Hello,

Our university group grinds channels in ceramic chips, 15 mm square and 0.5 mm thick, with diamond tools only 50 µm across. Such tools can't be bought to our quality and break in the post. We want a tabletop micromachining centre that makes its own: it thins a 1 mm carbide blank by sparks, plates it with nickel and diamond, then grinds the chip. Partner laboratories will take copies, so we expect to build five a year.

The tool must run true to about 2 µm when it cuts, and the axes must work to about 1 µm. We need at least 90 mm of travel in three directions, full travel in a second, 5 kg on the table and 6,000 rpm at the tool. The operator must see the spark gap and the chip enlarged, on a screen, and measure the tool on the machine.

It shares a 1,200 x 800 mm bench with its screen, below a shelf at 620 mm, and the bench takes 100 kg. Leads and hoses may leave at the back. Other fixtures of ours bolt to M6 holes on a 25 mm grid, and they should fit this machine too.

Our cabinet supplies 48, 24 and 5 V, a floating 100 V DC for the sparks, a floating 12 V for plating, air at 6 bar, deionised water at 0.2 l/min and a small electrolyte pump. Water and electrolyte must never mix. If power or air fails, the head must not drop onto the work.

This is a premium instrument: precision comes before price. Our own machine shop will make it, mostly by milling and turning. There is no money for moulds or casting patterns, and one technician does all assembly and alignment with hand tools.

Regards,
Head of the micro-manufacturing laboratory

---

**What the 50 µm tool demands**

Cutting forces on such a tool are tiny. The real loads are the 5 kg on the table, the head's weight and the acceleration of the axes. The hard demands are true running, micrometre steps and electrical isolation of the tool.

**1. The tool never leaves its spindle.** A good 1 mm collet runs out by 5 µm. Made elsewhere and rechucked, a 50 µm tool would miss the 2 µm target. Thinned, plated and used in one clamping, it is centred on the axis on which it was made. All three stations must therefore lie within reach of one spindle.

**2. The work moves level, the tool moves upright.** Two crossed stages carry a tank with the spark station, plating cell and chip. A third stage on a column carries the head. Putting all three axes on the column would add two 36 mm stages to the spindle's reach of 166 mm, making it 238 mm, 43% longer. From mid-position the stations need at most 45 mm of the 50 mm available in each level direction. Downward, the chip's top is met at -67 mm of -75 mm.

**3. Iron for the frame.** The base is a 515 x 390 x 60 mm slab, pocketed from below to a 12 mm deck, with 16 mm cross ribs. The column is 25 mm thick, with two ribs behind. Aluminium would be lighter, but its modulus is about 69 GPa against about 110 GPa for iron, so the same column would bend 1.6 times as far, with less damping. The 100 kg limit leaves little room for more iron; base and column take about 65 kg. The deck carries the M6 grid.

**4. Linear motors instead of screws.** The controller must back away from a short within micrometres, so backlash is unwelcome. A common 42 mm screw motor is also taller than the whole 36 mm stage. Each stage has two size 15 miniature rails, 120 mm apart on the level axes, a flat coil 0.7 mm above its magnets, and a 0.1 µm optical scale. Rubber bumpers stand 2 mm beyond the travel, and switches trip halfway there.

| Axis | Needed | Available |
|---|---|---|
| Lower level axis | about 12 kg to 115 mm/s | 45 N gives 3.75 m/s², up to speed in 0.03 s |
| Upper level axis | less mass | 45 N |
| Upright axis | about 56 N of weight | cylinders 56 N, motor 78 N |
| Spindle | bearing drag | 0.015 N m |
| Wire feed | about 4 N of pull | 0.1 N m / 6.75 mm = 15 N at the roller; the rollers' grip on the wire is to be tested |

With the load 50 mm off centre, one rail of the lower stage takes 49 x 110/120 = 45 N of it, small for blocks rated in kilonewtons.

**5. A head that cannot fall.** Holding 56 N would use 72% of the motor's rated force and heat the carriage, which carries the coil. Two 16 mm air cylinders carry it instead: 2 x 201 mm² x 0.14 MPa = 56 N. A spring-closed clamp grips one rail with 200 N when its air vents, 3.6 times the weight even if the cylinders are empty. A hanging counterweight would add its own mass to the moving axis.

**6. A vee instead of ball bearings.** Ball bearings add their own run-out, and spark current would pit them. A ground 6 mm mandrel runs on four alumina pads in one vee, so its roundness sets the error. The 1 mm pads also insulate it. A rubber belt pulls it into the vee and isolates the motor. A magnet holds its domed end against a fifth pad. At 6,000 rpm the surface slides at 1.9 m/s on spindle oil. The motor's torque equals 5 N at the journal; with friction of 0.1 and the 90° vee, that allows 5/(0.1 x 1.41) = 35 N of belt pull. A graphite brush brings the current in on a dry band 4 mm above the upper pads.

**7. A running wire for thinning.** A fixed electrode wears and the tool's size drifts. Fresh 0.2 mm brass wire passes over a grooved guide at 7 mm/s, and the tool is thinned where the guide supports the wire. Rollers draw it from a braked spool and push the spent wire into a bin.

**8. Two baths kept apart.** The clear tank catches the flushing water. Its overflow well keeps the chip's top 4 mm under water. The plating cell is a cup with its own feed and return, its rim 17 mm above the tank's lower walls. Plastic screws hold the tank, so the bath isn't earthed.

**9. Two views.** A measuring camera looks down from the head at the work, 52 mm behind the spindle. A zoom microscope on a side stand tilts from 15 to 41°, held by a friction bolt, and feeds a separate 8 inch monitor.

**Making five a year**

- Iron parts: milled from slab and plate, then painted, since five sets can't pay for patterns.
- Stage parts, head and brackets: milled 6061 aluminium, mostly anodised, with the fits masked. Both level stages share one base piece.
- Cable ducts and microscope post: sawn from stock profile.
- Mandrel: turned 420 stainless, hardened and ground.
- Pulleys, wire guide, plating cup and funnel: turned.
- Tank: milled acrylic, cemented and screwed.
- Junction box and brush leaf: laser-cut and bent.
- Bought: rails, motors, scales, cylinders, clamp, collet, pads, optics, monitor and connectors.

**Leads and hoses**

Clips under each carriage hold the moving leads, so they don't flex at their exits. Stage leads end in one motor connector and one distributor per axis. Spark, plating, spindle, feeder and camera leads go to five differently keyed sockets on a box behind the column. The flushing tube and the cylinders' air tubes run round the path of the upright carriage.

**Assembly and service**

1. Fit the mounts; set the base on the bench with the hoist, take out the lifting eyes and level it with a key through the deck.
2. Bolt up column and ribs, then hoist them onto the base and fix them.
3. Build the lower stage in place, dowel the upper one square on it, then build the upright stage.
4. Fit the cylinders and couple their rods.
5. Furnish the tank, screw it down, add the wire feeder and thread the wire.
6. Build the head aside, with the pads curing under the mandrel. Oil the pads, wipe the brush's band dry, and screw the head to the upright carriage's adapter plate.
7. Fit box, leads and tubes; aim the microscope.

Funnel, anode and partition lift out of the plating cell for cleaning.

**Check against the brief**

- 50 µm tool, true to 2 µm: to be tested.
- Axes to 1 µm: the scales resolve 0.1 µm; accuracy to be tested.
- Travel: met, 100 mm on each axis, though the tank's fittings restrict it when the tool is low.
- Full travel in a second: met by calculation, 100/115 + 0.03 = 0.90 s.
- Table load of 5 kg: met for drives and guides; its effect on accuracy to be tested.
- 6,000 rpm: the motor is rated for it, through a 1:1 belt; bearing drag to be tested.
- Enlarged views of gap and chip: met for size by the microscope. Its lens enlarges up to 4.5 times, and the 168 mm wide screen at least 168/25.4 = 6.6 times again, as the image passes a 25.4 mm mount: 30 times in all. The lens must focus 77 mm from its front, to be confirmed with its maker.
- Measuring the tool on the machine: missed directly. The camera sees the chip, not the tool, so the tool's width must be judged from a groove that it grinds; accuracy to be tested. The measuring camera must move to the deck and view the tool level against a lamp, leaving the chip to the microscope; its lens, and a mount clear of the table's sweep, have to be worked out.
- Height: met, 556 mm of 620 mm with the head fully up.
- Bench: met, about 1,070 x 600 mm of 1,200 x 800 mm with monitor and leads. Leads and hoses run off at the end behind the column; their turn to the bench's back has still to be drawn.
- Mass: not shown. The estimate is about 88 kg, or 93 kg with 5 kg on the table, too near 100 kg for a guess. All parts, water, leads, hoses and the table's load must be added up, and iron taken out of the base if they exceed it.
- M6 grid: met on the base's deck and sides, and on the moving table with the tank off. The tank's four M5 holes alone would take none of the other fixtures, so the table has 46 M6 threads on that grid, in six rows of eight less two places that the read head's screws take. Spills would run through open threads into the stage, so these are blind, milled 6 mm deep in a plate that is 8 mm at its thinnest; screws may enter no further. The tank's own four holes go right through, so M5 x 6 set screws must close them while it is off.
- Cabinet supplies: met in voltage; the currents (20 A at 48 V, 4 A at 24 V, 2 A at 5 V) and the added converter are to be agreed with the laboratory; the monitor and its camera need 10 W at 12 V, and the cabinet's own 12 V floats for the plating, so a 1 A converter in the cabinet feeds them from its 24 V, tapped ahead of the stop button to keep the screen lit; the clamp needs 5.5 of the 6 bar to open, so the line's loss must be worked out, and a clamp that opens at less chosen if it tops 0.5 bar; the overflow should pass about 1.3 l/min against 0.2, to be tested.
- Separate liquids: the circuits are separate, but "never mix" is missed, because the tool carries drops from one bath to the other unless it is rinsed and dried between them. A rinse cup with its own drain, and a throttled air jet blowing into it, must find room among the tank's fittings, within the spindle's reach; what the tool still carries is to be tested, as is whether the clamp keeps its 5.5 bar while the jet blows.
- Head held on failure: met by calculation; clamp to be tested.
- Five a year without moulds or patterns: met. Price: not costed.
- One technician with hand tools: met for lifting, with a hand-cranked hoist among the tools, since the base weighs about 40 kg, too much for one person. It hangs from four lifting eyes in the deck's M6 threads; if only two of them pull, on slings at 45°, each takes 20/0.71 = 28 kg, and must be rated for that pull at that slant. The column, about 28 kg with foot and ribs, hangs from a sling through the ribs' upper windows. The hoist's arm must reach in under the shelf and over the ribs, whose tops stand at 435 mm; that leaves 185 mm for arm and hook. The rest is to be tested.

The trade-offs are mine. Mandrel and brush are bare at 100 V and unguarded; touching both poles could pass about 21 mA. A clear guard round head and tank must be added, with a switch that cuts and discharges the 100 V on opening; the room for it has to be worked out. The pads must never run dry, so an oiling interval or a wick has to be worked out. The stages have no bellows: spills must be wiped up, and covers against water and grit have to be designed. Tank fittings stand inside the travel, so the controller has keep-out zones: below 17 mm on the upright axis the tool stays off the spool and the bridge, and below -27 mm it stays within 8 mm of the chip's middle or in the plating cell. Past 30°, the microscope may tilt only with the chip under the tool. The chip's strap reaches 3.5 mm in from one edge, and the tool must stay within 8 mm of the chip's middle, so neither the strip under the strap nor the corners can be ground. The laboratory must say whether channels go there; if so, the chip needs another clamp and a wider zone.

**Live spindle, shared drops, unseen tool**

The guard with its switch, the rinse cup with its air jet and the tool's camera with its lamp aren't in the model that follows, and they hold up its release.

design.py (build123d, millimetres) builds the pieces and their assembly, and ends with product, the parts list, where each made piece names the folder of its shop programs. Part 1 of 4:

FILE: design.py
"""Tabletop micro-machining centre: three linear-motor stages, a vee-block discharge spindle
a tank with wire grinder and plating cell, a measuring camera and a video microscope."""
import math
from collections import Counter, defaultdict
from dataclasses import dataclass
from functools import cache

from build123d import *


UP, DOWN, BACK, FRONT, FAR, NEAR = (0, 0, 1), (0, 0, -1), (1, 0, 0), (-1, 0, 0), (0, 1, 0), (0, -1, 0)
ORIGIN = (0, 0, 0)
CUT = Mode.SUBTRACT
STANDING = (Align.CENTER, Align.CENTER, Align.MIN)


def pm(half, middle=0):
    return (middle - half, middle + half)


def row(first, pitch, count):
    return tuple(first + pitch * k for k in range(count))


def grid(*axes):
    xs, ys, zs = (a if isinstance(a, tuple) else (a,) for a in axes)
    return [(x, y, z) for x in xs for y in ys for z in zs]


# ---- Fasteners: ISO 261 pitches, ISO 273 clearances, ISO 4762 heads
PITCH = {2: 0.4, 2.5: 0.45, 3: 0.5, 4: 0.7, 5: 0.8, 6: 1, 8: 1.25, 12: 1.75}
TAP_DRILL = {2: 1.6, 2.5: 2.05, 3: 2.5, 4: 3.3, 5: 4.2, 6: 5, 8: 6.8, 12: 10.2}
CLEARANCE = {2: 2.4, 2.5: 2.9, 3: 3.4, 4: 4.5, 5: 5.5, 6: 6.6, 8: 9}
COUNTERBORE = {3: 6.5, 4: 8.2, 5: 10, 6: 11, 8: 15}
CAP_HEAD = {2: 3.8, 2.5: 4.5, 3: 5.5, 4: 7, 5: 8.5, 6: 10, 8: 13}
HEX_KEY = {2: 1.5, 2.5: 2, 3: 2.5, 4: 3, 5: 4, 6: 5, 8: 6}
SUNK_HEAD = 2.24  # ISO 10642, times the thread
DOWEL_D, DOWEL_L = 4, 12
TIGHT, SLIP = -0.01, 0.02  # reamed holes, against the nominal size of an m6 pin
C_MOUNT_D, C_MOUNT_PITCH, C_MOUNT_L = 25.4, 0.794, 4  # C-mount, 1"-32
TRIPOD_D, TRIPOD_PITCH = 6.35, 1.27  # 1/4"-20

# ---- Base
BASE_L, BASE_W, BASE_H, BASE_CHAMFER = 515, 390, 60, 1.5
MOUNT_L, MOUNT_W, MOUNT_H, MOUNT_PAD_H, MOUNT_STUD_L = 132, 98, 15, 11, 16
DECK_Z = MOUNT_H + BASE_H
GRID = 25  # M6 breadboard grid
GRID_X, GRID_Y = row(32.5, GRID, 19), row(-162.5, GRID, 14)
SIDE_ROWS = pm(GRID / 2, -BASE_H / 2)
DECK_T, BASE_WALL, CROSS_RIB, LONG_RIB, POCKET_R = 12, 18, 16, 12, 10
CROSS_RIB_X = row(70, 125, 4)
MOUNT_HOLES = ((CROSS_RIB_X[0], CROSS_RIB_X[-1]), pm(148))

# ---- Column
COLUMN_X, COLUMN_W, COLUMN_T, COLUMN_H = 328, 190, 25, 424
FOOT_L, FOOT_T = 184, 20
COLUMN_Z = DECK_Z + FOOT_T
COLUMN_WINDOW = (pm(29), (40, 97))
COLUMN_CLIP_HOLES = (pm(61), 103)
RIB_Y, RIB_T, RIB_H, RIB_FOOT, RIB_TOP = 50, 25, 340, 147, 37
RIB_POST, RIB_STRUT, RIB_WINDOWS, WINDOW_R = 25, 33, ((31, 110), (148, 215)), 8
RIB_SCREW_Z = (76, 96, 116, 205, 315)
COLUMN_SCREW_Y, RIB_SCREW_X = pm(25) + pm(75), (35, 115)
FOOT_HOLES = (tuple(x - COLUMN_X for x in GRID_X[-5::2]), pm(3.5 * GRID))
COLUMN_AT = Pos(COLUMN_X, 0, COLUMN_Z)
REGULATOR_X, REGULATOR_Z, REGULATOR_W = 116, 92, 35  # on the near rib
REGULATOR_HOLES = ((-15, 14), (-7, -14))
EARTH_HOLES, LOCK_WASHER_T, EARTH_LUG_T = ((128, 141, 172), 72), 0.5, 0.8

# ---- Stages: x along the travel, z up from the underside
FLOOR_T, WALL_T, WALL_H = 9, 13, 24
RAIL_W, RAIL_H, RAIL_PITCH, RAIL_SEAT = 15, 10, 40, 5.5  # size 15 miniature rail
BLOCK_L, BLOCK_W, BLOCK_TOP, BLOCK_LIFT = 42, 32, 16, 4
BLOCK_HOLES = (pm(10), pm(12.5))
CARRIAGE_Z = FLOOR_T + BLOCK_TOP
CEILING_Z, CARRIAGE_SEAT_Z, STAGE_SEAT_Z = 28, 32, 5.5
KEEL_W, KEEL_Z = 7, 15
TRACK_Y, TRACK_W, TRACK_T, MAGNET_W, MAGNET_T, POLE_PITCH, COIL_W = 11, 40, 3, 24, 3, 12, 30
TRACK_PITCH, TRACK_HOLE_Y = 4 * POLE_PITCH, 15.7  # screws down both edges hold the track against the coil's pull
COIL_H = CEILING_Z - (FLOOR_T + TRACK_T + MAGNET_T + 0.7)  # 0.7 air gap
SCALE_Y, PAD_W, PAD_Z = -17, 14, 15
READER_H, READER_HOLES = 12, pm(12)
TRAVEL, OVERRUN = 100, 2  # the limit switches trip halfway through the overrun
BUMPER_D, BUMPER_H, STOP_PIN_D, STOP_PIN_L, LUG_L, LUG_W = 9, 14, 6, 24, 4, 14
STAGE_HOLE_Y = pm(1.5 * GRID)
STAGE_DOWELS = (pm(80), STAGE_HOLE_Y[0])
DUCT_W, DUCT_H, DUCT_WALL, DUCT_Z, DUCT_HOLES = 25.4, 12.7, 3.175, 16.5, pm(80)
FLAG_X, FLAG_L, FLAG_T, FLAG_H, FLAG_HOLE = 15, 46, 6, 10, 16
FLAG_DROP = 0.5  # of its top, which passes under the upper stage
VANE_L, VANE_T = 14, 2
SWITCH_L, SWITCH_W, SWITCH_H, SWITCH_EAR = 18, 12, 7.5, 2
SWITCH_HOLES = ((-6.5, -3.7), (6.5, 3.7))
SWITCH_REACH = (TRAVEL + OVERRUN + VANE_L) / 2
DUCT_SWITCH_X = pm(SWITCH_REACH, FLAG_X)
LEAD_BUSH_D = 4.8
LEAD_Y, LEAD_CLIP_D, SIGNAL_CLIP_D = -0.5, 8, 6  # clips hold the moving leads under the carriages
LEAD_CLIP_W, LEAD_CLIP_T, LEAD_CLIP_FOOT, LEAD_CLIP_REACH, LEAD_DROP = 6, 1, 2, 8.5, 1.2
INNER_SWITCH_X = 125
SIDE_HOLE_X, SIDE_HOLE_Z = pm(80), 33
TABLE_GRID, TABLE_THREAD = (row(-3.5 * GRID, GRID, 8), row(-2.5 * GRID, GRID, 6)), 6  # blind, to keep spills out of the stage


@dataclass(frozen=True, eq=False)
class Stage:
    at: Location
    length: float
    width: float
    height: float
    hole_x: tuple
    offset: float = 0  # of the blocks and coil along the carriage
    clip_x: float = -110

    @property
    def rail_y(self):
        return self.width / 2 - WALL_T - 1 - BLOCK_W / 2

    @property
    def rail_holes(self):
        count = int((self.length - 20) // RAIL_PITCH) + 1
        return row(-RAIL_PITCH * (count - 1) / 2, RAIL_PITCH, count)

    @property
    def blocks(self):
        return grid(pm((self.length - TRAVEL - BLOCK_L) / 2 - 2, self.offset), pm(self.rail_y), FLOOR_T)

    @property
    def bumper_x(self):
        return self.length / 2 - BUMPER_D / 2 - 1

    @property
    def lug_x(self):
        return self.bumper_x - BUMPER_D / 2 - OVERRUN - TRAVEL / 2 - LUG_L / 2

    @property
    def coil_half(self):
        return self.lug_x - LUG_L / 2 - 1

    @property
    def track_half(self):
        return self.bumper_x - BUMPER_D / 2 - 1

    def track_holes(self, y, z):
        count = int((2 * self.track_half - 10) // TRACK_PITCH) + 1
        return grid(row(-TRACK_PITCH * (count - 1) / 2, TRACK_PITCH, count), pm(TRACK_HOLE_Y, y), z)

    def coil_holes(self, x, y, z):
        return grid(pm(self.coil_half - 25, x), pm(8, y), z)

    def clip_holes(self, y, z):
        return grid(self.clip_x, y - LEAD_CLIP_REACH, z)

    @property
    def drive_screws(self):
        return self.coil_holes(self.offset, TRACK_Y, CARRIAGE_SEAT_Z) + [(self.offset + x, SCALE_Y, CARRIAGE_SEAT_Z) for x in READER_HOLES]


STAGE_L, STAGE_W, STAGE_H = 230, 180, 36
LOWER_X, UPPER_X, LIFT_Z = 127.5, 141, 370  # middles of the three stages
Y_STAGE = Stage(Pos(LOWER_X, 0, DECK_Z), STAGE_L, STAGE_W, STAGE_H, (GRID_X[0] - LOWER_X, GRID_X[8] - LOWER_X))
X_STAGE = Stage(Pos(UPPER_X, 0, DECK_Z + STAGE_H) * Rot(0, 0, -90), STAGE_L, STAGE_W, STAGE_H, pm(60))
Z_STAGE = Stage(Plane((COLUMN_X, 0, LIFT_Z), DOWN, FRONT).location, 300, 170, 41, (-120, 0, 120), -25, 85)
STAGES, LEVEL_STAGES = (Y_STAGE, X_STAGE, Z_STAGE), (Y_STAGE, X_STAGE)
BRAKE, BRAKE_L, BRAKE_SPRING_L = (Z_STAGE.offset, -Z_STAGE.rail_y, FLOOR_T), 34, 19
TABLE_Z, LIFT_FACE = DECK_Z + 2 * STAGE_H, COLUMN_X - Z_STAGE.height

# ---- Counterbalance: x from the balance plate's face, z from its lower edge
BALANCE_X, BALANCE_Z, BALANCE_W, BALANCE_H, BALANCE_T = 313, 310, 101, 126, 14
CHEEK_T, CHEEK_FRONT, CHEEK_NOTCH, CHEEK_ARM_WAY = 11, -36, (-17, 34), (-24, 73)
CHEEK_HOLES, BALANCE_HOLES = (-4.5, (13, 59, 112)), (BALANCE_T / 2, (28, 74, 98))
BALANCE_Y = Z_STAGE.width / 2 + CHEEK_T
SHELF_W, SHELF_L, SHELF_T, SHELF_H, SHELF_Z = 54, 45, 10, 29, 360
SHELF_Y = BALANCE_Y + BALANCE_W - SHELF_W / 2
SHELF_HOLE_Y, SHELF_HOLE_Z = 12, -21
CYLINDER_Y, CYLINDER_D, CYLINDER_L, CYLINDER_BORE, NOSE_D, NOSE_L = 160, 22, 164, 16, 10, 16
ARM_T, ARM_Y, ARM_Z, ARM_H, ARM_BEAM = 10, (57, 83), 421, 52, 9  # beam and rod nut stay clear with the lower bumper squeezed
ARM_HOLES = ((64, 76), 9)
CYLINDER_X = LIFT_FACE - ARM_T / 2
COUPLING_D, COUPLING_L, PISTON_ROD_D, PISTON_ROD_L, PISTON_THREAD, ROD_NUT_T = 10, 15, 5, 154, 7, 2.5
COUPLING_Z = ARM_Z + ARM_H - ARM_BEAM - COUPLING_L
BALANCE_AT = Pos(BALANCE_X, 0, BALANCE_Z)

# ---- Head: z from the underside of its frame
SPINDLE_X, HEAD_Z = 121, 314
ADAPTER_W, ADAPTER_T, ADAPTER_Z = 92, 17, (-91, 123)
ADAPTER_ROWS, ADAPTER_HOLES = (pm(28), row(-84, 10, 19)), (pm(38), (-20, 51, 109))
BACK_T, BACK_Z, BACK_WINDOW = 15, (-26, 96), (pm(19), (14, 53))
BACK_HOLES = (ADAPTER_ROWS[0], ADAPTER_ROWS[1][7::10])
FRAME_L, FRAME_W, FRAME_H, FRAME_WALL, FRAME_BAR = 117, 72, 79, 10, 12
FRAME_WINDOWS, FRAME_WINDOW_R = ((16, 64), (77, FRAME_L + 10)), 7
FRAME_SLOTS, FRAME_SLOT_Z, FRAME_SLOT_DEPTH = ((8, 44), (68, 107)), ((2.5, 11.5), (59, 73)), 4
FRAME_HOLES, FRAME_DOWELS, FRAME_EARTH = (pm(14), (7, 66)), (0, (7, 66)), (70.5, FRAME_W / 2, 33)
ADAPTER_X = LIFT_FACE - ADAPTER_T
BACK_X = ADAPTER_X - BACK_T
FRAME_X = BACK_X - FRAME_L
INSULATOR_T, INSULATOR_HOLES, BELT_HOLE_D = 10, (pm(14), (25, 40)), 17
MANDREL_D, MANDREL_Z, DOME_H, TOMMY_D, TOMMY_Z, KEEPER_PLAY = 6, -25, 1, 1.6, 19, 0.3
VEE_W, VEE_H, VEE_ARCH, VEE_WINDOW, VEE_HOLE_Y, VEE_SCREW_Z = 32, 72, (17, 48), (22, 41), pm(12.5), (7, 55)
CERAMIC_W, CERAMIC_T, CERAMIC_Z = 8, 1, (7, 53)  # the pads insulate the mandrel, and bear it on a film of spindle oil
VEE_FACE, ARCH_DEPTH = -MANDREL_D / 2 - KEEPER_PLAY, INSULATOR_T + 0.3
VEE_T = FRAME_X - SPINDLE_X - VEE_FACE
VEE_DEPTH = (MANDREL_D / 2 + CERAMIC_T) * math.sqrt(2) - VEE_FACE
MANDREL_L = VEE_H - CERAMIC_T - MANDREL_Z
CAP_FRONT, CAP_T, CAP_HOLES, CAP_MAGNET = -6.5, FRAME_H - VEE_H, (11, pm(10)), 6
CAP_PLAY, THRUST_PAD_X = 0.5, -0.8  # the cap stands clear of the frame, and its pad of the vee's flanks
PULLEY_D, PULLEY_H, PULLEY_Z, PULLEY_PITCH_D, BELT_D, GROOVE_Z, PULLEY_SCREW_Z = 12.4, 12, 27, 11, 2, 4, 8.8
BELT_Z = PULLEY_Z + GROOVE_Z
KEEPER_T, KEEPER_H = 3, 8
KEEPER_Z = pm((PULLEY_H + KEEPER_H) / 2 + KEEPER_PLAY, PULLEY_Z + PULLEY_H / 2)
TOOL_D, TOOL_OUT, TOOL_IN, TIP_D, TIP_L = 1, 20, 10, 0.3, 5
CHUCK_OUT, CHUCK_STUD, CONE_D, CONE_L, JAW_BITE = 3, 11, (4.4, 3), 4, 0.2  # the collet's 20 degree seat
CHUCK_THREAD = CHUCK_STUD + 1.5
BRUSH_D, BRUSH_L, BRUSH_Z, INSERT_D, INSERT_L, INSERT_HOLE = 4, 6, 63, 4, 6, 9  # the brush runs on a dry band above the pads
LEAF_W, LEAF_T, LEAF_R, LEAF_FREE = 7, 0.46, 1, 8  # bent 8 degrees further than it sits: 0.8 N, and 5 mm of follow-up
INSERT_X = -LEAF_W / 2 - 2.5  # creepage from the leaf to the earthed frame
LEAF_FOOT = FRAME_X + INSERT_X - SPINDLE_X + MANDREL_D / 2 + BRUSH_L
LEAF_ARM = (FRAME_W + LEAF_W) / 2
MOTOR_X, MOTOR_Z, MOTOR_D, MOTOR_L, MOTOR_SHAFT_D, MOTOR_HOLES = 224, 46, 25, 54, 3, pm(8.5)
ENCODER_D, ENCODER_H, ENCODER_REACH, ENCODER_ANGLE = 28, 18, 27, 135
HOLDER_X, HOLDER_W, HOLDER_T, HOLDER_BOSS, HOLDER_HOLES = (-72, 30), 70, 2.5, 34, ((-30, 25), pm(30))
HOLDER_DROP = FRAME_H - MOTOR_Z + HOLDER_T
TERMINAL_L, TERMINAL_W, TERMINAL_H, TERMINAL_Y, TERMINAL_SCREW_Y, TERMINAL_SEAT_Z, POST_Z = 15, 24, 26, 22, 17, 20, 15
FRAME_AT = Pos(FRAME_X, 0, HEAD_Z)
SPINDLE_AT = Pos(SPINDLE_X, 0, HEAD_Z)
VEE_AT = SPINDLE_AT * Pos(VEE_FACE, 0, 0)
LEAF_AT = FRAME_AT * Pos(INSERT_X, FRAME_W / 2, BRUSH_Z)
MOTOR_AT = Pos(MOTOR_X, 0, HEAD_Z + MOTOR_Z)
TERMINAL_AT = Pos(ADAPTER_X + ADAPTER_T / 2, TERMINAL_Y, HEAD_Z + ADAPTER_Z[1])

# ---- Measuring camera: x from the Z carriage's face, z from the camera's seat
CAMERA_X, CAMERA_Z, CAMERA_BODY = 173, 510, ((-28, 33), pm(25), (0, 21))
CAMERA_HOLES = (26, pm(12))
BRACKET_W, BRACKET_L, BRACKET_T, BRACKET_Z, BRACKET_ROOF = 46, 96, 5, (-43, 5), -4
GUSSET_L, GUSSET_T, BRACKET_HOLES = 56, 10, (pm(15), (-36, -12))
LEAD_HOLE = (-50, -14)
BRACKET_AT = Pos(LIFT_FACE, 0, CAMERA_Z)

# ---- Tank: from the middle of its underside
TANK_X, TANK_L, TANK_W, TANK_H, TANK_T, TANK_RAISED = 139, 140, 124, 65, 10, 84
TANK_INNER_W = TANK_W - 2 * TANK_T
SIDE_WALL_Y, END_WALL_X = (TANK_W - TANK_T) / 2, (TANK_L - TANK_T) / 2
SIDE_SCREW_X, END_SCREW_Y, WALL_THREAD, CORNER_SCREW_Z = pm(62), pm(45), 20, 48
TANK_HOLES = ((-24, 51), pm(42))
INLET = (42, -TANK_W / 2, 41)
OVERFLOW, DRAIN, SUMP_Y, SUMP_D = (-8, TANK_W / 2, 22), (40, TANK_W / 2, TANK_T / 2), 47, 7
WELL_W, WELL_H, WELL_BORE, WELL_FLOOR, WELL_OUTLET = 19, 46, 13, 6, 9  # its rim keeps the work 4 under the bath
SEAL_BORE, SEAL_CORD, SEAL_SEAT = 5, 1.5, 1.2  # O-rings round the fixture screws
BRIDGE_X, BRIDGE_T, BRIDGE_W, BRIDGE_H, BRIDGE_LEG, BRIDGE_BEAM = -59, 21, 84, 101, 16, 22
STEM_Z, STEM_D, STEM_HEAD_D, STEM_HEAD_L, STEM_THREAD_L = 100, 5, 14, 13, 8
STEM_PIN_D, STEM_PIN_L, STEM_PIN_Z = 2, 8, 4.8  # keeps the guide level
STEM_LUG_X, STEM_FLAT_Z, STEM_LUG_T, STEM_LUG_L, STEM_LEAD_Z = 5, -6, 0.8, 11, 1.6  # the gap's return is screwed under the head
GUIDE_X, GUIDE_D, GUIDE_H, GUIDE_RIM_H, GUIDE_TOP_D = 10, 12, 4, 2.9, 7.5
GUIDE_GROOVE_Z, GUIDE_GROOVE, WIRE_D = 2.5, 0.1, 0.2  # a 90 degree vee, from which the wire stands 0.14 proud
WIRE_R, WIRE_Z, STEM_STEP_X = GUIDE_D / 2 - GUIDE_GROOVE + WIRE_D / math.sqrt(2), STEM_Z + GUIDE_GROOVE_Z, GUIDE_X - GUIDE_D / 2 - 1
GUIDE_NUT_D, GUIDE_NUT_H = 13, 7
SPARK_GAP, SPARK_BEARING = 0.005, 45  # where the microscope sees the gap in profile
NOZZLE_D, NOZZLE_L, NOZZLE_TIP, NOZZLE_BEND, NOZZLE_ROLL, NOZZLE_THROW, NOZZLE_RISE = 2.1, 37, 4.5, 45, 115, 5, 0.5
RISER_XY, RISER_W, RISER_H, RISER_HOLES = (19, 30), 30, 29, pm(8)
WORK_PLATE_T, WORK_PLATE_HOLES, WORK_W, WORK_T = 12.5, ((-9, -9), (9, 9)), 15, 0.5
STRAP_T, STRAP_W, STRAP_L, STRAP_Y = 1.9, 8, 11, 10
CUP_XY, CUP_D, CUP_H, CUP_FLAT, CUP_THREAD = (26, -10), 40, 72, 19, 12  # its rim stands 17 above the tank's
CUP_MOUTH, CUP_BORE, CUP_SUMP, FUNNEL_Z, PARTITION_Z, CUP_FLOOR = 30, 28, 23, 60, 44.5, 37
CUP_PORT_Z, CUP_PLAY = (39.5, 67), 0.2  # return and feed; funnel, anode and partition lift out
FUNNEL_RIM, FUNNEL_PLUG, FUNNEL_MOUTH, FUNNEL_THROAT, FUNNEL_CONE = 3, 6.2, 24, 4, 7
PARTITION_T, PARTITION_HOLE, PARTITION_HOLE_R = 3, 3.4, 7
ANODE_BALL, ANODE_LEAD_HOLE, ANODE_LEAD_X = 6, 1.6, 10.5
ANODE_Z = PARTITION_Z + PARTITION_T + ANODE_BALL / 2
TANK_AT = Pos(TANK_X, 0, TABLE_Z)
BRIDGE_AT = TANK_AT * Pos(BRIDGE_X, 0, TANK_T)
STEM_AT = TANK_AT * Pos(BRIDGE_X + BRIDGE_T, 0, STEM_Z)
STEM_LUG_AT = STEM_AT * Plane((STEM_LUG_X, 0, STEM_FLAT_Z), FAR, DOWN).location
GROOVE_AT = STEM_AT * Pos(GUIDE_X, 0, GUIDE_GROOVE_Z)
SPARK_AT = Pos((GROOVE_AT * Rot(0, 0, SPARK_BEARING) * Pos(WIRE_R + (WIRE_D + TIP_D) / 2 + SPARK_GAP, 0, 0)).position)
# The jet comes over the guide's rim, meets the gap 40 degrees from above, and goes on into the bath.
NOZZLE_AT = SPARK_AT * Pos(0, 0, NOZZLE_RISE) * Rot(NOZZLE_ROLL, 0, -NOZZLE_BEND) * Pos(-NOZZLE_THROW - NOZZLE_TIP, 0, 0) * Rot(0, 0, NOZZLE_BEND)
RISER_AT = TANK_AT * Pos(*RISER_XY, TANK_T) * Rot(0, 0, -90)
WORK_AT = RISER_AT * Pos(0, 0, RISER_H + WORK_PLATE_T)
CUP_AT = TANK_AT * Pos(*CUP_XY, TANK_T) * Rot(0, 0, 45)

# ---- Wire feeder: from the gear motor's face
FEEDER_X, FEEDER_Z, FEEDER_Y = -28, 61, (-14, 21)
FEEDER_LOWER, FEEDER_UPPER, FEEDER_STEP, FEEDER_H = (-14, 17), (-14, 35), 34, 53
ROLLER_ROOM, ROLLER_Z = ((-10, 24), (-20, 11)), 37
ROLLER_PITCH, ROLLER_H, ROLLER_NIP, ROLLER_SHAFT_D = 13.5, 15, 0.5, 3
FEEDER_HOLES = (6.5, (7, 17))
LID_X, LID_Y, LID_T, LID_HOLES = (-17, 45), (-15, 23), 7, ((-9, 16), (30, 16), (30, -8))
GEAR_MOTOR_D, GEAR_MOTOR_L, GEAR_NOSE_L = 16, 45, 5
SPOOL_XY, SPOOL_D, SPOOL_H, SPOOL_HUB_H, SPOOL_CORE_D = (11, 0), 62, 7, 3.4, 36
SPOOL_WASHER_T, SPOOL_SHOULDER_L, SPOOL_THREAD = 0.8, 10, 6
SPRING_WIRE, SPRING_D, SPRING_COILS, SPRING_FREE = 0.6, 6.3, 3.5, 8  # 5 N on the spool, for about 2 N in the wire at the gap
SPRING_FITTED = SPOOL_SHOULDER_L - SPOOL_HUB_H - 2 * SPOOL_WASHER_T
FEEDER_AT = TANK_AT * Pos(FEEDER_X, -TANK_W / 2 - FEEDER_Y[1], FEEDER_Z)
SPOOL_AT = FEEDER_AT * Pos(*SPOOL_XY, FEEDER_H + LID_T)
FEEDER_PLUG_AT = Pos(152, -129, DECK_Z)

# ---- Wire path: the upper idler takes the wire level from the spool, the lower one gives it level to the guide
IDLER_D, IDLER_W, IDLER_GROOVE, IDLER_HUB_D, IDLER_SPACER, IDLER_Y, HORN_T = 12, 4, 1, 5.2, 2, (-37, -23), 6
IDLER_R = IDLER_D / 2 - IDLER_GROOVE + WIRE_D / math.sqrt(2)
PAY_OUT_Z = FEEDER_Z + FEEDER_H + LID_T + SPOOL_WASHER_T + SPOOL_H / 2
IDLER_HOLES = [(BRIDGE_T, y, z - TANK_T) for y, z in zip(IDLER_Y, (PAY_OUT_Z - IDLER_R, WIRE_Z + IDLER_R))]
WASTE_D, WASTE_WALL, WASTE_R, WASTE_Y = 3, 0.5, 8, (-5.5, -14.5, 51)  # mouth, bend and end of the tube for spent wire
BIN_Y, BIN_D, BIN_WALL, BIN_H, BIN_HOLE = -21, 30, 2, 81, 4.5
BIN_HOLE_Z = (4, WIRE_Z - 2 * WASTE_R - TANK_T)
NIP_AT = FEEDER_AT * Pos(ROLLER_PITCH / 2, 0, WIRE_Z - FEEDER_Z)
BIN_AT = TANK_AT * Pos(FEEDER_X + ROLLER_PITCH / 2, BIN_Y, TANK_T)

# ---- Microscope: from its pivot, x toward the tool
PIVOT_REACH, PIVOT_Z, SCOPE_BEARING, SCOPE_TILT, POST_LEAN = 269, 255, -45, 27, 8
STAND_AT = Pos(SPINDLE_X, 0, PIVOT_Z) * Rot(0, 0, SCOPE_BEARING) * Pos(-PIVOT_REACH, 0, 0)
POST_AT, SCOPE_AT = STAND_AT * Rot(0, POST_LEAN, 0), STAND_AT * Rot(0, SCOPE_TILT, 0)
STAND_ARM_T, STAND_ARM_HOLES = 12, (GRID_X[:2], GRID_Y[-1])
STAND_ARM = ((70, 150), (70, 190), (-10, 190), (-78, 252), (-104, 226), (-35, 150))
UPRIGHT_T, UPRIGHT_FOOT, UPRIGHT_SCREW_X = 10, DECK_Z + STAND_ARM_T - PIVOT_Z, pm(25, 3)
UPRIGHT = ((-37, UPRIGHT_FOOT), (44, UPRIGHT_FOOT), (38, -15), (-45, -27))
UPRIGHT_SLOT = ((8, 26), (-55, -49))
POST_W, POST_ENDS, POST_BORE, SLOT_NUT_Z = 30, (-160, 12), 6.8, (-85, -135)
POST_SLOT = ((4, 15), (4, 12.5), (8, 12.5), (8, 10), (4, 6))  # half of a slot of the 30 x 30, slot 8 profile
PIVOT_BORE, PIVOT_WASHER_T, DISC_SPRING_T, TILT_RANGE = 6.1, 1.6, 0.7, (15, 41)
TILT_PIN_R = (POST_SLOT[0][0] - DOWEL_D / 2) / math.sin(math.radians(TILT_RANGE[1] - TILT_RANGE[0]) / 2)
TILT_PIN_AT = Rot(0, POST_LEAN - sum(TILT_RANGE) / 2, 0) * Pos(0, 0, -TILT_PIN_R)  # it stops in the post's slot
TILT_L, TILT_T, TILT_Z, TILT_SCREW_X = 64, 10, (-20, 27), pm(25)
TILT_Y = -(POST_W + TILT_T) / 2
SCOPE_SADDLE_X, SCOPE_SADDLE_W, SCOPE_SADDLE_T = (-38, 42), 62, 19
FOCUS_X, FOCUS_L, FOCUS_W, FOCUS_BASE_H, FOCUS_TOP_H, FOCUS_TRAVEL = 15, 65, 56, 16, 11, 10
FOCUS_HOLE, FOCUS_HOLE_Y = 20, pm(9)
LENS_RAIL_X, LENS_RAIL_W, LENS_RAIL_T, LENS_RAIL_HUMP = (-62, 80), 30, 15, 22
RING_D, RING_T, BARREL_D, OPTIC_Z = 68, 9, 40, 125
CAMERA_PLATE_X, CAMERA_PLATE_T, CAMERA_PLATE_HOLES, CORK_T = (-124, -100, -38), 17, (-50, pm(8)), 4
VIDEO_X, VIDEO_W = -88, 32
FOCUS_Z = TILT_Z[1] + SCOPE_SADDLE_T
LENS_RAIL_Z = FOCUS_Z + FOCUS_BASE_H + FOCUS_TOP_H
CAMERA_PLATE_Z = LENS_RAIL_Z + LENS_RAIL_T

# ---- Monitor
MONITOR_W, MONITOR_H, MONITOR_T, MONITOR_LIFT, MONITOR_LEAN = 210, 162, 26, 38, 12
SCREEN = (pm(84), (22, 147))
SCREEN_TAB_Z = (69, 83)
MONITOR_KEYS, MONITOR_KEY_Z = (*pm(28), *pm(47), *pm(66), 87), 8
VIDEO_SOCKET, PHONO_D, PHONO_L, PHONO_GRIP = (-23, 38, 19), 8.3, 26, 7
MONITOR_FOOT_AT = Pos(-171, 45, 0) * Rot(0, 0, -17)
MONITOR_ON_FOOT = Pos(0, 0, MONITOR_LIFT) * Rot(-MONITOR_LEAN, 0, 0)

# ---- Junction box: from the middle of its underside
BOX_L, BOX_W, BOX_H, BOX_T = 54, 116, 50, 1.52
BOX_TAB_W, BOX_TAB_H, BOX_SCREW_Z, BOX_RELIEF = 24, 18, 12, 2
BOX_TAB_Y, BOX_WALL_Y = BOX_W / 2 - BOX_T, BOX_W / 2 - 2 * BOX_T
BOX_HOLE_Y, SOCKET_Y, GLAND_Y, SOCKET_Z = pm(30), row(-42, 21, 5), (-26, 0, 26), 34
SOCKET_D, GLAND_D = 15, 20  # M15 x 1 panel sockets, M20 x 1.5 glands
SOCKET_CODES = row(60, 50, len(SOCKET_Y))  # angle of each socket's second key
BOARD_L, BOARD_W, BOARD_T, BOARD_Z, BOARD_HOLES = 38, 92, 1.6, 8, (pm(14), pm(41))
BOX_LIFT, STANDOFF_D, EARTH_STUD_D = 1, 4.2, 4
BOX_AT = Pos(COLUMN_X + FOOT_L + BOX_L / 2, 0, DECK_Z + BOX_LIFT)
CLIP_T, CLIP_REACH = 1.5, 12.5
X_CLIP, Z_CLIP = Pos(GRID_X[3], GRID_Y[-1], DECK_Z), Pos(GRID_X[14], GRID_Y[-2], DECK_Z) * Rot(0, 0, -90)
Y_CLIP = Plane((GRID_X[11], BASE_W / 2, DECK_Z + SIDE_ROWS[0]), BACK, FAR).location

# ---- Stage connectors, of Y, X and Z
DISTRIBUTOR_L, DISTRIBUTOR_W, DISTRIBUTOR_H, DISTRIBUTOR_HOLES, PORT_X, PORT_THREAD = 88, 20, 16, pm(1.5 * GRID), row(-27, 18, 3), 6
DISTRIBUTORS = [Pos(GRID_X[k] + 1.5 * GRID, GRID_Y[-1], DECK_Z) * Rot(0, 0, turn) for k, turn in ((10, 0), (5, 0), (15, 180))]
SIGNAL_PLUG_L, POWER_PLUG_D, POWER_PLUG_L = 22, 18, 90
POWER_PLUGS = [Pos(x, y, POWER_PLUG_D / 2) for x, y in ((170, 218), (170, 286), (480, 262))]


# ======== Features
def block(xs, ys, zs, r=0, about=Axis.Z, mode=Mode.ADD):
    """A box between limits, its edges along one axis rounded."""
    with BuildPart(mode=Mode.PRIVATE) as box:
        with Locations(tuple(sum(limits) / 2 for limits in (xs, ys, zs))):
            Box(*(abs(b - a) for a, b in (xs, ys, zs)))
        if r:
            fillet(box.edges().filter_by(about), r)
    add(box.part, mode=mode)


def prism(plane, corners, thickness, r=0, mode=Mode.ADD):
    with BuildSketch(plane, mode=Mode.PRIVATE) as outline:
        Polygon(*corners, align=None)
        if r:
            fillet(outline.vertices(), r)
    extrude(outline.sketch, thickness, dir=plane.z_dir, mode=mode)


def turned(profile, axis=Axis.Z, mode=Mode.ADD):
    """Revolves (radius, station) corners about Z or X."""
    with BuildSketch(Plane.XZ, mode=Mode.PRIVATE) as half:
        Polygon(*(p if axis == Axis.Z else p[::-1] for p in profile), align=None)
    revolve(half.sketch, axis, mode=mode)


def stepped(start, steps):
    """The profile of a solid shaft from (diameter, end) steps."""
    profile = [(0, start)]
    for d, end in steps:
        profile += [(d / 2, profile[-1][1]), (d / 2, end)]
    return profile + [(0, profile[-1][1])]


def chamfered(d, h, edge=0.3):
    return [(0, 0), (d / 2 - edge, 0), (d / 2, edge), (d / 2, h - edge), (d / 2 - edge, h), (0, h)]


def facing(point, way):
    return Plane(point, z_dir=way).location


def pegs(d, length, points=(ORIGIN,), way=UP, mode=Mode.ADD):
    with Locations(*(facing(p, way) for p in points)):
        Cylinder(d / 2, length, align=STANDING, mode=mode)


def hexagon(flats, z, height, mode=Mode.ADD):
    with BuildSketch(Plane.XY.offset(z), mode=Mode.PRIVATE) as outline:
        RegularPolygon(flats / 2, 6, major_radius=False)
    extrude(outline.sketch, height, mode=mode)


def drilled(d, depth, points, way=DOWN):
    pegs(d, depth, points, way, CUT)


def tapped(m, depth, points, way=DOWN, blind=False):
    drilled(m, depth, points, way)
    if blind:
        drilled(TAP_DRILL[m], depth + 3 * PITCH[m], points, way)


def reamed(d, depth, points, way=DOWN, blind=False):
    drilled(d, depth, points, way)
    sink(d + 0.6, d, points, way)
    if blind:
        drilled(round(d - 0.2, 1), depth + 1.5, points, way)


def sink(mouth, d, points, way):
    with Locations(*(facing(p, way) for p in points)):
        Cone(mouth / 2, d / 2, (mouth - d) / 2, align=STANDING, mode=CUT)


def bolt_holes(m, depth, points, way=DOWN, counterbore=0, sunk=False):
    drilled(CLEARANCE[m], depth, points, way)
    if counterbore:
        drilled(COUNTERBORE[m], counterbore, points, way)
    if sunk:
        sink(SUNK_HEAD * m, CLEARANCE[m], points, way)


def head_room(m):
    return m + 0.5


def at_height(points, z):
    return [(p[0], p[1], z) for p in points]


def spot(place, *point):
    """Where a point of a sub-assembly lies in the machine."""
    return tuple(round(v, 3) for v in (place * Pos(*(point or ORIGIN))).position)


def onto(stage, points, z):
    """Points of the machine, on a level of a stage."""
    return at_height([spot(stage.at.inverse(), *p) for p in points], z)


def channel(plane, width, height, length, mode=Mode.ADD):
    """A U of the box's sheet, bent at one thickness."""
    with BuildSketch(plane, mode=Mode.PRIVATE) as section:
        with Locations((0, height)):
            RectangleRounded(width, 2 * height, 2 * BOX_T)
            RectangleRounded(width - 2 * BOX_T, 2 * (height - BOX_T), BOX_T, mode=CUT)
            Rectangle(width, height, align=(Align.CENTER, Align.MIN), mode=CUT)
    extrude(section.sketch, length / 2, both=True, mode=mode)


# ======== Base and column
def make_base():
    with BuildPart() as p:
        block((0, BASE_L), pm(BASE_W / 2), (-BASE_H, 0))
        chamfer(p.edges().group_by(Axis.Z)[-1], BASE_CHAMFER)
        walls = [BASE_WALL, *(x for rib in CROSS_RIB_X for x in pm(CROSS_RIB / 2, rib)), BASE_L - BASE_WALL]
        for xs in zip(walls[::2], walls[1::2]):
            for side in pm(1):
                block(xs, (side * LONG_RIB / 2, side * (BASE_W / 2 - BASE_WALL)), (-BASE_H, -DECK_T), POCKET_R, mode=CUT)
        tapped(8, MOUNT_STUD_L + 3, grid(*MOUNT_HOLES, -BASE_H), UP)
        drilled(TAP_DRILL[8], BASE_H, grid(*MOUNT_HOLES, 0))  # a key levels each mount from above
        for side in pm(1):
            tapped(6, 10, grid(GRID_X, side * BASE_W / 2, SIDE_ROWS), (0, -side, 0), blind=True)
        tapped(6, DECK_T, grid(GRID_X, GRID_Y, 0))
    return p.part


def make_levelling_mount():
    with BuildPart() as p:
        block(pm(MOUNT_L / 2), pm(MOUNT_W / 2), (0, MOUNT_PAD_H), 8)
        fillet(p.edges().group_by(Axis.Z)[-1], 2)
        pegs(36, MOUNT_H)
        pegs(8, MOUNT_H + MOUNT_STUD_L)
        hexagon(4, MOUNT_H + MOUNT_STUD_L, -5, CUT)
    return p.part


def foot_screws(z):
    return grid(COLUMN_T / 2, COLUMN_SCREW_Y, z) + grid(tuple(COLUMN_T + x for x in RIB_SCREW_X), pm(RIB_Y), z)


def make_column_foot():
    with BuildPart() as p:
        block((0, FOOT_L), pm(COLUMN_W / 2), (-FOOT_T, 0))
        bolt_holes(6, FOOT_T, grid(*FOOT_HOLES, 0), counterbore=head_room(6))
        bolt_holes(8, FOOT_T, foot_screws(-FOOT_T), UP, head_room(8))
        reamed(DOWEL_D + TIGHT, DOWEL_L / 2, grid(COLUMN_T / 2, pm(RIB_Y), 0), blind=True)
        tapped(4, 10, grid(FOOT_L, BOX_HOLE_Y, BOX_LIFT + BOX_SCREW_Z - FOOT_T), FRONT, blind=True)
        tapped(4, 10, grid(*EARTH_HOLES, 0), blind=True)
    return p.part


def make_earth_lug():
    with BuildPart() as p:
        pegs(8, EARTH_LUG_T)
        block((0, 9), pm(2), (0, EARTH_LUG_T))
        pegs(4.5, 9, [(7, 0, 2.4)], BACK)
        drilled(4.3, EARTH_LUG_T, [ORIGIN], UP)
    return p.part


def make_column():
    on_face = lambda xs, ys: [spot(COLUMN_AT.inverse() * Z_STAGE.at, *q) for q in grid(xs, ys, 0)]
    with BuildPart() as p:
        block((0, COLUMN_T), pm(COLUMN_W / 2), (0, COLUMN_H))
        block((0, COLUMN_T), *COLUMN_WINDOW, POCKET_R, Axis.X, CUT)
        bolt_holes(6, COLUMN_T, grid(0, pm(RIB_Y), RIB_SCREW_Z), BACK, head_room(6))
        tapped(6, 13, on_face(Z_STAGE.hole_x, STAGE_HOLE_Y), BACK, blind=True)
        reamed(DOWEL_D + TIGHT, DOWEL_L / 2, on_face(*STAGE_DOWELS), BACK, blind=True)
        tapped(4, 8, grid(0, *COLUMN_CLIP_HOLES), BACK, blind=True)
        tapped(8, 17, grid(COLUMN_T / 2, COLUMN_SCREW_Y, 0), UP, blind=True)
        reamed(DOWEL_D + SLIP, DOWEL_L / 2 + 2, grid(COLUMN_T / 2, pm(RIB_Y), 0), UP)
    return p.part


def make_rib():
    side = Plane.XZ.offset(-RIB_T / 2)
    strut = lambda z: RIB_FOOT - (RIB_FOOT - RIB_TOP) * z / RIB_H - RIB_STRUT
    with BuildPart() as p:
        prism(side, [(0, 0), (RIB_FOOT, 0), (RIB_TOP, RIB_H), (0, RIB_H)], RIB_T)
        for low, high in RIB_WINDOWS:
            prism(side, [(RIB_POST, low), (strut(low), low), (strut(high), high), (RIB_POST, high)], RIB_T, WINDOW_R, CUT)
        tapped(6, 14, grid(0, 0, RIB_SCREW_Z), BACK, blind=True)
        tapped(8, 17, grid(RIB_SCREW_X, 0, 0), UP, blind=True)
        tapped(4, 12, [(REGULATOR_X + x, RIB_T / 2, REGULATOR_Z + z) for x, z in REGULATOR_HOLES], NEAR, blind=True)
    return p.part


def make_air_regulator():
    with BuildPart() as p:
        block(pm(21), pm(REGULATOR_W / 2), pm(21), 3, Axis.Y)
        turned(stepped(21, [(34, 36), (24, 41), (6, 48), (18, 55)]), Axis.X)
        pegs(11, 12, grid((-6, 12), 0, -21), DOWN)
        bolt_holes(4, REGULATOR_W, [(x, REGULATOR_W / 2, z) for x, z in REGULATOR_HOLES], NEAR)
    return p.part


# ======== Stages
def switch_holes(xs, y, z):
    return [(x + dx, y + dy, z) for x in xs for dx, dy in SWITCH_HOLES]


def block_screws(blocks):
    return [(x + dx, y + dy, z) for x, y, _ in blocks for dx, dy, z in grid(*BLOCK_HOLES, CARRIAGE_SEAT_Z)]


def stage_channel(s, hole_x):
    ends, inner = pm(s.length / 2), s.width / 2 - WALL_T
    block(ends, pm(s.width / 2), (0, WALL_H))
    block(ends, pm(inner), (FLOOR_T, WALL_H), mode=CUT)
    block(ends, pm(PAD_W / 2, SCALE_Y), (FLOOR_T, PAD_Z))
    block(ends, (s.rail_y + RAIL_W / 2, inner), (FLOOR_T, FLOOR_T + 2.5))  # shoulder of the reference rail
    tapped(3, FLOOR_T, grid(s.rail_holes, pm(s.rail_y), FLOOR_T) + s.track_holes(TRACK_Y, FLOOR_T))
    reamed(STOP_PIN_D + TIGHT, FLOOR_T, grid(pm(s.bumper_x), TRACK_Y, FLOOR_T))
    bolt_holes(6, FLOOR_T, grid(hole_x, STAGE_HOLE_Y, FLOOR_T), counterbore=FLOOR_T - STAGE_SEAT_Z)
    reamed(DOWEL_D + SLIP, FLOOR_T, grid(*STAGE_DOWELS, 0), UP)


def make_stage_base():
    with BuildPart() as p:
        stage_channel(Y_STAGE, Y_STAGE.hole_x + X_STAGE.hole_x)
        tapped(3, WALL_T, grid(DUCT_HOLES, -STAGE_W / 2, DUCT_Z), FAR)
    return p.part


def make_z_base():
    cheek_x = tuple(LIFT_Z - BALANCE_Z - z for z in CHEEK_HOLES[1])
    with BuildPart() as p:
        stage_channel(Z_STAGE, Z_STAGE.hole_x)
        tapped(2, 5, switch_holes(pm(INNER_SWITCH_X), SCALE_Y, PAD_Z), blind=True)
        for side in pm(1):
            tapped(4, WALL_T, grid(cheek_x, side * Z_STAGE.width / 2, COLUMN_X - BALANCE_X - CHEEK_HOLES[0]), (0, -side, 0))
    return p.part


def carriage_plate(s, blocks, leads=(LEAD_Y,)):
    ends, keel = pm(s.length / 2), s.rail_y - BLOCK_W / 2
    block(ends, pm(s.width / 2), (CARRIAGE_Z, s.height))
    block(ends, (0.3 - keel, keel), (KEEL_Z, CARRIAGE_Z))  # the reference blocks bear on one keel
    block(ends, pm(keel - KEEL_W), (KEEL_Z, CEILING_Z), mode=CUT)
    for x in pm(s.lug_x, s.offset):
        block(pm(LUG_L / 2, x), pm(LUG_W / 2, TRACK_Y), (KEEL_Z + 3, CEILING_Z))
    bolt_holes(3, s.height - CARRIAGE_Z, at_height(block_screws(blocks) + s.drive_screws, s.height), counterbore=s.height - CARRIAGE_SEAT_Z)
    for y in leads:
        tapped(2.5, 5, s.clip_holes(y, CEILING_Z), UP, blind=True)


def flag_holes():
    tapped(3, 8, grid(pm(FLAG_HOLE, FLAG_X), -STAGE_W / 2, STAGE_H - FLAG_H / 2), FAR, blind=True)


def make_saddle():
    under = lambda xs, ys: onto(Y_STAGE, [spot(X_STAGE.at, *q) for q in grid(xs, ys, 0)], STAGE_H)
    with BuildPart() as p:
        carriage_plate(Y_STAGE, Y_STAGE.blocks, (LEAD_Y, SCALE_Y))
        flag_holes()
        tapped(6, STAGE_H - CARRIAGE_Z, under(X_STAGE.hole_x, STAGE_HOLE_Y))
        reamed(DOWEL_D + TIGHT, DOWEL_L / 2, under(*STAGE_DOWELS), blind=True)
    return p.part


def make_table():
    with BuildPart() as p:
        carriage_plate(X_STAGE, X_STAGE.blocks)
        flag_holes()
        tapped(5, STAGE_H - CARRIAGE_Z, onto(X_STAGE, [spot(TANK_AT, *q) for q in grid(*TANK_HOLES, 0)], STAGE_H))
        fixtures = [q for q in grid(*TABLE_GRID, STAGE_H) if abs(q[0]) > GRID or q[1] != -GRID / 2]  # the read head's screws take two places
        tapped(6, TABLE_THREAD, fixtures)
        drilled(TAP_DRILL[6], TABLE_THREAD + PITCH[6], fixtures)
    return p.part


def arm_screws(x):
    return grid(x, tuple(side * y for side in pm(1) for y in ARM_HOLES[0]), ARM_Z + ARM_HOLES[1])


def make_z_carriage():
    s = Z_STAGE
    with BuildPart() as p:
        carriage_plate(s, s.blocks + [BRAKE])
        for x in pm(INNER_SWITCH_X - SWITCH_REACH, s.offset):  # limit vanes
            block(pm(VANE_L / 2, x), pm(VANE_T / 2, SCALE_Y), (KEEL_Z + 3, CEILING_Z))
        tapped(5, 10, onto(s, [(0, y, HEAD_Z + z) for _, y, z in grid(0, *ADAPTER_HOLES)], s.height), blind=True)
        tapped(4, 8.5, onto(s, arm_screws(0) + [spot(BRACKET_AT, *q) for q in grid(0, *BRACKET_HOLES)], s.height), blind=True)
        tapped(4, 10, grid(SIDE_HOLE_X, s.width / 2, SIDE_HOLE_Z), NEAR, blind=True)
        sink(SUNK_HEAD * 4, 4, grid(SIDE_HOLE_X, s.width / 2, SIDE_HOLE_Z), NEAR)
        block(pm(6, s.offset), pm(KEEL_W + 1, BLOCK_W / 2 - s.rail_y), (KEEL_Z, CARRIAGE_Z), mode=CUT)  # way for the brake's air elbow
    return p.part


def make_cable_duct():
    with BuildPart() as p:
        block(pm(STAGE_L / 2), pm(DUCT_W / 2), pm(DUCT_H / 2))
        block(pm(STAGE_L / 2), pm(DUCT_W / 2 - DUCT_WALL), pm(DUCT_H / 2 - DUCT_WALL), mode=CUT)
        bolt_holes(3, DUCT_W, grid(DUCT_HOLES, -DUCT_W / 2, 0), FAR, sunk=True)
        tapped(2, DUCT_WALL, switch_holes(DUCT_SWITCH_X, 0, DUCT_H / 2))
        drilled(LEAD_BUSH_D, DUCT_WALL, grid(DUCT_SWITCH_X, 0, DUCT_H / 2))  # for the switches' leads
    return p.part


def make_limit_flag():
    vane = pm(VANE_T / 2, -DUCT_W / 2)
    with BuildPart() as p:
        block(pm(FLAG_L / 2), (-FLAG_T, 0), (-FLAG_H, -FLAG_DROP))
        block(pm(VANE_L / 2), (vane[0], 0), (-FLAG_H / 2, -FLAG_DROP))
        fillet([e for e in p.edges().filter_by(Axis.Z) if abs(e.center().Y + FLAG_T) < 0.01 and abs(e.center().X) < VANE_L], 3)
        block(pm(VANE_L / 2), vane, (-FLAG_H, -FLAG_DROP))
        bolt_holes(3, FLAG_T, grid(pm(FLAG_HOLE), -FLAG_T, -FLAG_H / 2), FAR, sunk=True)
    return p.part


def make_guide_rail(s=Y_STAGE):
    with BuildPart() as p:
        block(pm(s.length / 2), pm(RAIL_W / 2), (0, RAIL_H))
        for y in pm(RAIL_W / 2):
            block(pm(s.length / 2), pm(1.2, y), (6, 8.4), mode=CUT)
        drilled(3.5, RAIL_H, grid(s.rail_holes, 0, RAIL_H))
        drilled(6, RAIL_H - RAIL_SEAT, grid(s.rail_holes, 0, RAIL_H))
    return p.part


@cache
def make_guide_block():
    with BuildPart() as p:
        block(pm(13.5), pm(BLOCK_W / 2), (BLOCK_LIFT, BLOCK_TOP))
        block(pm(BLOCK_L / 2), pm(BLOCK_W / 2 - 0.5), (BLOCK_LIFT, BLOCK_TOP - 0.5))  # end caps and wipers
        block(pm(BLOCK_L / 2), pm(RAIL_W / 2 + 0.03), (0, RAIL_H + 0.03), mode=CUT)
        for y in pm(RAIL_W / 2):
            block(pm(BLOCK_L / 2), pm(1.17, y), (6.03, 8.37))
        tapped(3, 4, grid(*BLOCK_HOLES, BLOCK_TOP))
    return p.part


def make_z_brake():
    ends = (-BRAKE_L / 2 - BRAKE_SPRING_L, BRAKE_L / 2)
    with BuildPart() as p:
        block(pm(BRAKE_L / 2), pm(BLOCK_W / 2), (BLOCK_LIFT, BLOCK_TOP))
        block(ends, pm(BLOCK_W / 2 - 0.5), (BLOCK_LIFT, BLOCK_TOP - 0.5), 3, Axis.X)  # spring housing
        pegs(5, 9, [(0, BLOCK_W / 2, RAIL_H)], FAR)  # air elbow
        block(ends, pm(RAIL_W / 2 + 0.1), (0, RAIL_H + 0.3), mode=CUT)
        tapped(3, 4, grid(*BLOCK_HOLES, BLOCK_TOP))
    return p.part


def make_magnet_track(s=Y_STAGE):
    with BuildPart() as p:
        block(pm(s.track_half), pm(TRACK_W / 2), (0, TRACK_T))
        with Locations((0, 0, TRACK_T)), GridLocations(POLE_PITCH, 0, int((2 * s.track_half - 16) // POLE_PITCH), 1):
            Box(POLE_PITCH - 2, MAGNET_W, MAGNET_T, align=STANDING)
        bolt_holes(3, TRACK_T, s.track_holes(0, TRACK_T), sunk=True)
    return p.part


def make_motor_coil(s=Y_STAGE):
    with BuildPart() as p:
        block(pm(s.coil_half), pm(COIL_W / 2), (-COIL_H, 0), 2)
        tapped(3, 7, s.coil_holes(0, 0, 0))
    return p.part


def make_read_head():
    with BuildPart() as p:
        block(pm(18), pm(7), (-READER_H, 0), 1.5)
        tapped(3, 7, grid(READER_HOLES, 0, 0))
    return p.part


@cache
def make_lead_clip(d):
    half = LEAD_CLIP_W / 2
    axis = [(-half, 0, -LEAD_DROP - d / 2)]
    with BuildPart() as p:
        block(pm(half), (-LEAD_CLIP_REACH - half, 0), (-LEAD_CLIP_FOOT, 0))
        pegs(d + 2 * LEAD_CLIP_T, LEAD_CLIP_W, axis, BACK)
        drilled(d, LEAD_CLIP_W, axis, BACK)
        bolt_holes(2.5, LEAD_CLIP_FOOT, [(0, -LEAD_CLIP_REACH, 0)])
    return p.part


def make_scale_tape():
    with BuildPart() as p:
        block(pm(TRAVEL / 2 + 25), pm(4), (0, 0.3))
    return p.part


@cache
def make_limit_switch():
    with BuildPart() as p:
        block(pm(SWITCH_L / 2), pm(SWITCH_W / 2), (0, SWITCH_EAR), 1)
        for side in pm(1):
            block(pm(4), (side * 2.2, side * SWITCH_W / 2), (0, SWITCH_H))
        bolt_holes(2, SWITCH_EAR, at_height(SWITCH_HOLES, SWITCH_EAR))
    return p.part

# ======== Counterbalance
def make_near_cheek():
    """Its inner face lies on the Z base, and is relieved beside the moving carriage."""
    (notch_x, notch_z), (way_x, way_z) = CHEEK_NOTCH, CHEEK_ARM_WAY
    with BuildPart() as p:
        block((CHEEK_FRONT, BALANCE_T), (-CHEEK_T, 0), (0, BALANCE_H))
        block((CHEEK_FRONT - 10, notch_x), (-CHEEK_T, 0), (-10, notch_z), 5, Axis.Y, CUT)
        block((CHEEK_FRONT - 10, way_x), (-CHEEK_T, 0), (way_z, BALANCE_H + 10), 5, Axis.Y, CUT)  # the lift arm comes down here
        block((CHEEK_FRONT, COLUMN_X - WALL_H - BALANCE_X), (-1, 0), (0, BALANCE_H), mode=CUT)
        bolt_holes(4, CHEEK_T, grid(CHEEK_HOLES[0], -CHEEK_T, CHEEK_HOLES[1]), FAR, head_room(4))
        bolt_holes(5, CHEEK_T, grid(BALANCE_HOLES[0], 0, BALANCE_HOLES[1]), NEAR, head_room(5))
    return p.part


def make_far_cheek():
    near = make_near_cheek()
    with BuildPart() as p:
        mirror(near, Plane.XZ)
    return p.part


def make_balance_plate():
    with BuildPart() as p:
        block(pm(BALANCE_T / 2), (0, BALANCE_W), (0, BALANCE_H))
        tapped(5, 13, grid(0, 0, BALANCE_HOLES[1]), FAR, blind=True)
        tapped(5, BALANCE_T, grid(-BALANCE_T / 2, pm(SHELF_HOLE_Y, SHELF_Y - BALANCE_Y), SHELF_Z + SHELF_HOLE_Z - BALANCE_Z), BACK)
    return p.part


def edge_screws(side):
    """In the front and outer edges of a cylinder bracket: (point, way)."""
    return [((-SHELF_L, side * (CYLINDER_Y - SHELF_Y), -SHELF_T / 2), BACK), ((CYLINDER_X - BALANCE_X, side * SHELF_W / 2, -SHELF_T / 2), (0, -side, 0))]


def make_near_cylinder_bracket():
    with BuildPart() as p:
        block((-SHELF_L, 0), pm(SHELF_W / 2), (-SHELF_T, 0))
        block((-SHELF_T, 0), pm(SHELF_W / 2), (-SHELF_H, 0))
        drilled(NOSE_D + 0.5, SHELF_T, [(CYLINDER_X - BALANCE_X, SHELF_Y - CYLINDER_Y, 0)])
        bolt_holes(5, SHELF_T, grid(0, pm(SHELF_HOLE_Y), SHELF_HOLE_Z), FRONT)
        for point, way in edge_screws(-1):
            tapped(3, 10, [point], way, blind=way != BACK)
    return p.part


def make_far_cylinder_bracket():
    near = make_near_cylinder_bracket()
    with BuildPart() as p:
        mirror(near, Plane.XZ)
    return p.part


def make_lift_arm():
    tip, beam = CYLINDER_Y + 7, ARM_H - ARM_BEAM
    with BuildPart() as p:
        block(pm(ARM_T / 2), (ARM_Y[0], tip), (0, ARM_H))
        block(pm(ARM_T / 2), (ARM_Y[1], tip + 20), (-20, beam), 7, Axis.X, CUT)
        bolt_holes(4, ARM_T, grid(ARM_T / 2, *ARM_HOLES), FRONT)
        bolt_holes(5, ARM_BEAM, [(0, CYLINDER_Y, ARM_H)])
    return p.part


def make_rod_coupling():
    with BuildPart() as p:
        turned(chamfered(COUPLING_D, COUPLING_L))
        tapped(5, COUPLING_L, [ORIGIN], UP)
    return p.part


def make_air_cylinder():
    with BuildPart() as p:
        turned(stepped(-CYLINDER_L - 11, [(10, -CYLINDER_L), (CYLINDER_D, 8 - CYLINDER_L), (CYLINDER_D - 1, -8), (CYLINDER_D, 0), (NOSE_D, NOSE_L)]))
        pegs(10, 13, grid(0, pm(4.8), -CYLINDER_L - 5.5), BACK)  # twin push-in banjo; the far one's spare mouth is plugged
        drilled(CYLINDER_BORE, CYLINDER_L - 20, [(0, 0, -10)])
        drilled(PISTON_ROD_D + 0.1, NOSE_L + 10, [(0, 0, NOSE_L)])
    return p.part


def make_piston_rod():
    with BuildPart() as p:
        turned(stepped(-PISTON_ROD_L - 10, [(CYLINDER_BORE - 0.1, -PISTON_ROD_L), (PISTON_ROD_D, PISTON_THREAD)]))
    return p.part


# ======== Head
def make_adapter_plate():
    with BuildPart() as p:
        block((0, ADAPTER_T), pm(ADAPTER_W / 2), ADAPTER_Z)
        tapped(5, ADAPTER_T, grid(0, *ADAPTER_ROWS), BACK)
        bolt_holes(5, ADAPTER_T, grid(0, *ADAPTER_HOLES), BACK, head_room(5))
        tapped(3, 6, [(ADAPTER_T / 2, TERMINAL_Y + TERMINAL_SCREW_Y, ADAPTER_Z[1])], blind=True)
    return p.part


def make_back_plate():
    with BuildPart() as p:
        block((0, BACK_T), pm(ADAPTER_W / 2), BACK_Z)
        block((0, BACK_T), *BACK_WINDOW, FRAME_WINDOW_R, Axis.X, CUT)
        bolt_holes(5, BACK_T, grid(0, *BACK_HOLES), BACK, head_room(5))
        bolt_holes(5, BACK_T, grid(BACK_T, *FRAME_HOLES), FRONT, head_room(5))
        reamed(DOWEL_D + TIGHT, DOWEL_L / 2, grid(0, *FRAME_DOWELS), BACK, blind=True)
    return p.part


def make_head_frame():
    half = FRAME_W / 2
    with BuildPart() as p:
        block((0, FRAME_L), pm(half), (0, FRAME_H))
        block((FRAME_WALL, FRAME_L - FRAME_BAR), pm(half - FRAME_WALL), (0, FRAME_H), WINDOW_R, mode=CUT)
        for xs in FRAME_WINDOWS:
            block(xs, pm(half), BACK_WINDOW[1], FRAME_WINDOW_R, Axis.Y, CUT)
        for xs in FRAME_SLOTS:
            for zs in FRAME_SLOT_Z:
                for y in pm(half):
                    block(xs, pm(FRAME_SLOT_DEPTH, y), zs, 3.5, Axis.Y, CUT)
        drilled(BELT_HOLE_D, FRAME_WALL, [(0, 0, BELT_Z)], BACK)
        bolt_holes(4, FRAME_WALL, grid(0, *INSULATOR_HOLES), BACK)
        tapped(3, FRAME_WALL, grid(0, VEE_HOLE_Y, VEE_SCREW_Z), BACK)
        reamed(DOWEL_D + SLIP, FRAME_WALL, grid(0, *FRAME_DOWELS), BACK)
        tapped(4, FRAME_WALL, [FRAME_EARTH], NEAR)
        tapped(5, FRAME_BAR, grid(FRAME_L, *FRAME_HOLES), FRONT)
        reamed(DOWEL_D + SLIP, FRAME_BAR, grid(FRAME_L, *FRAME_DOWELS), FRONT)
        tapped(3, 8.5, [(MOTOR_X - FRAME_X + x, y, z) for x, y, z in grid(*HOLDER_HOLES, FRAME_H)], blind=True)
    return p.part
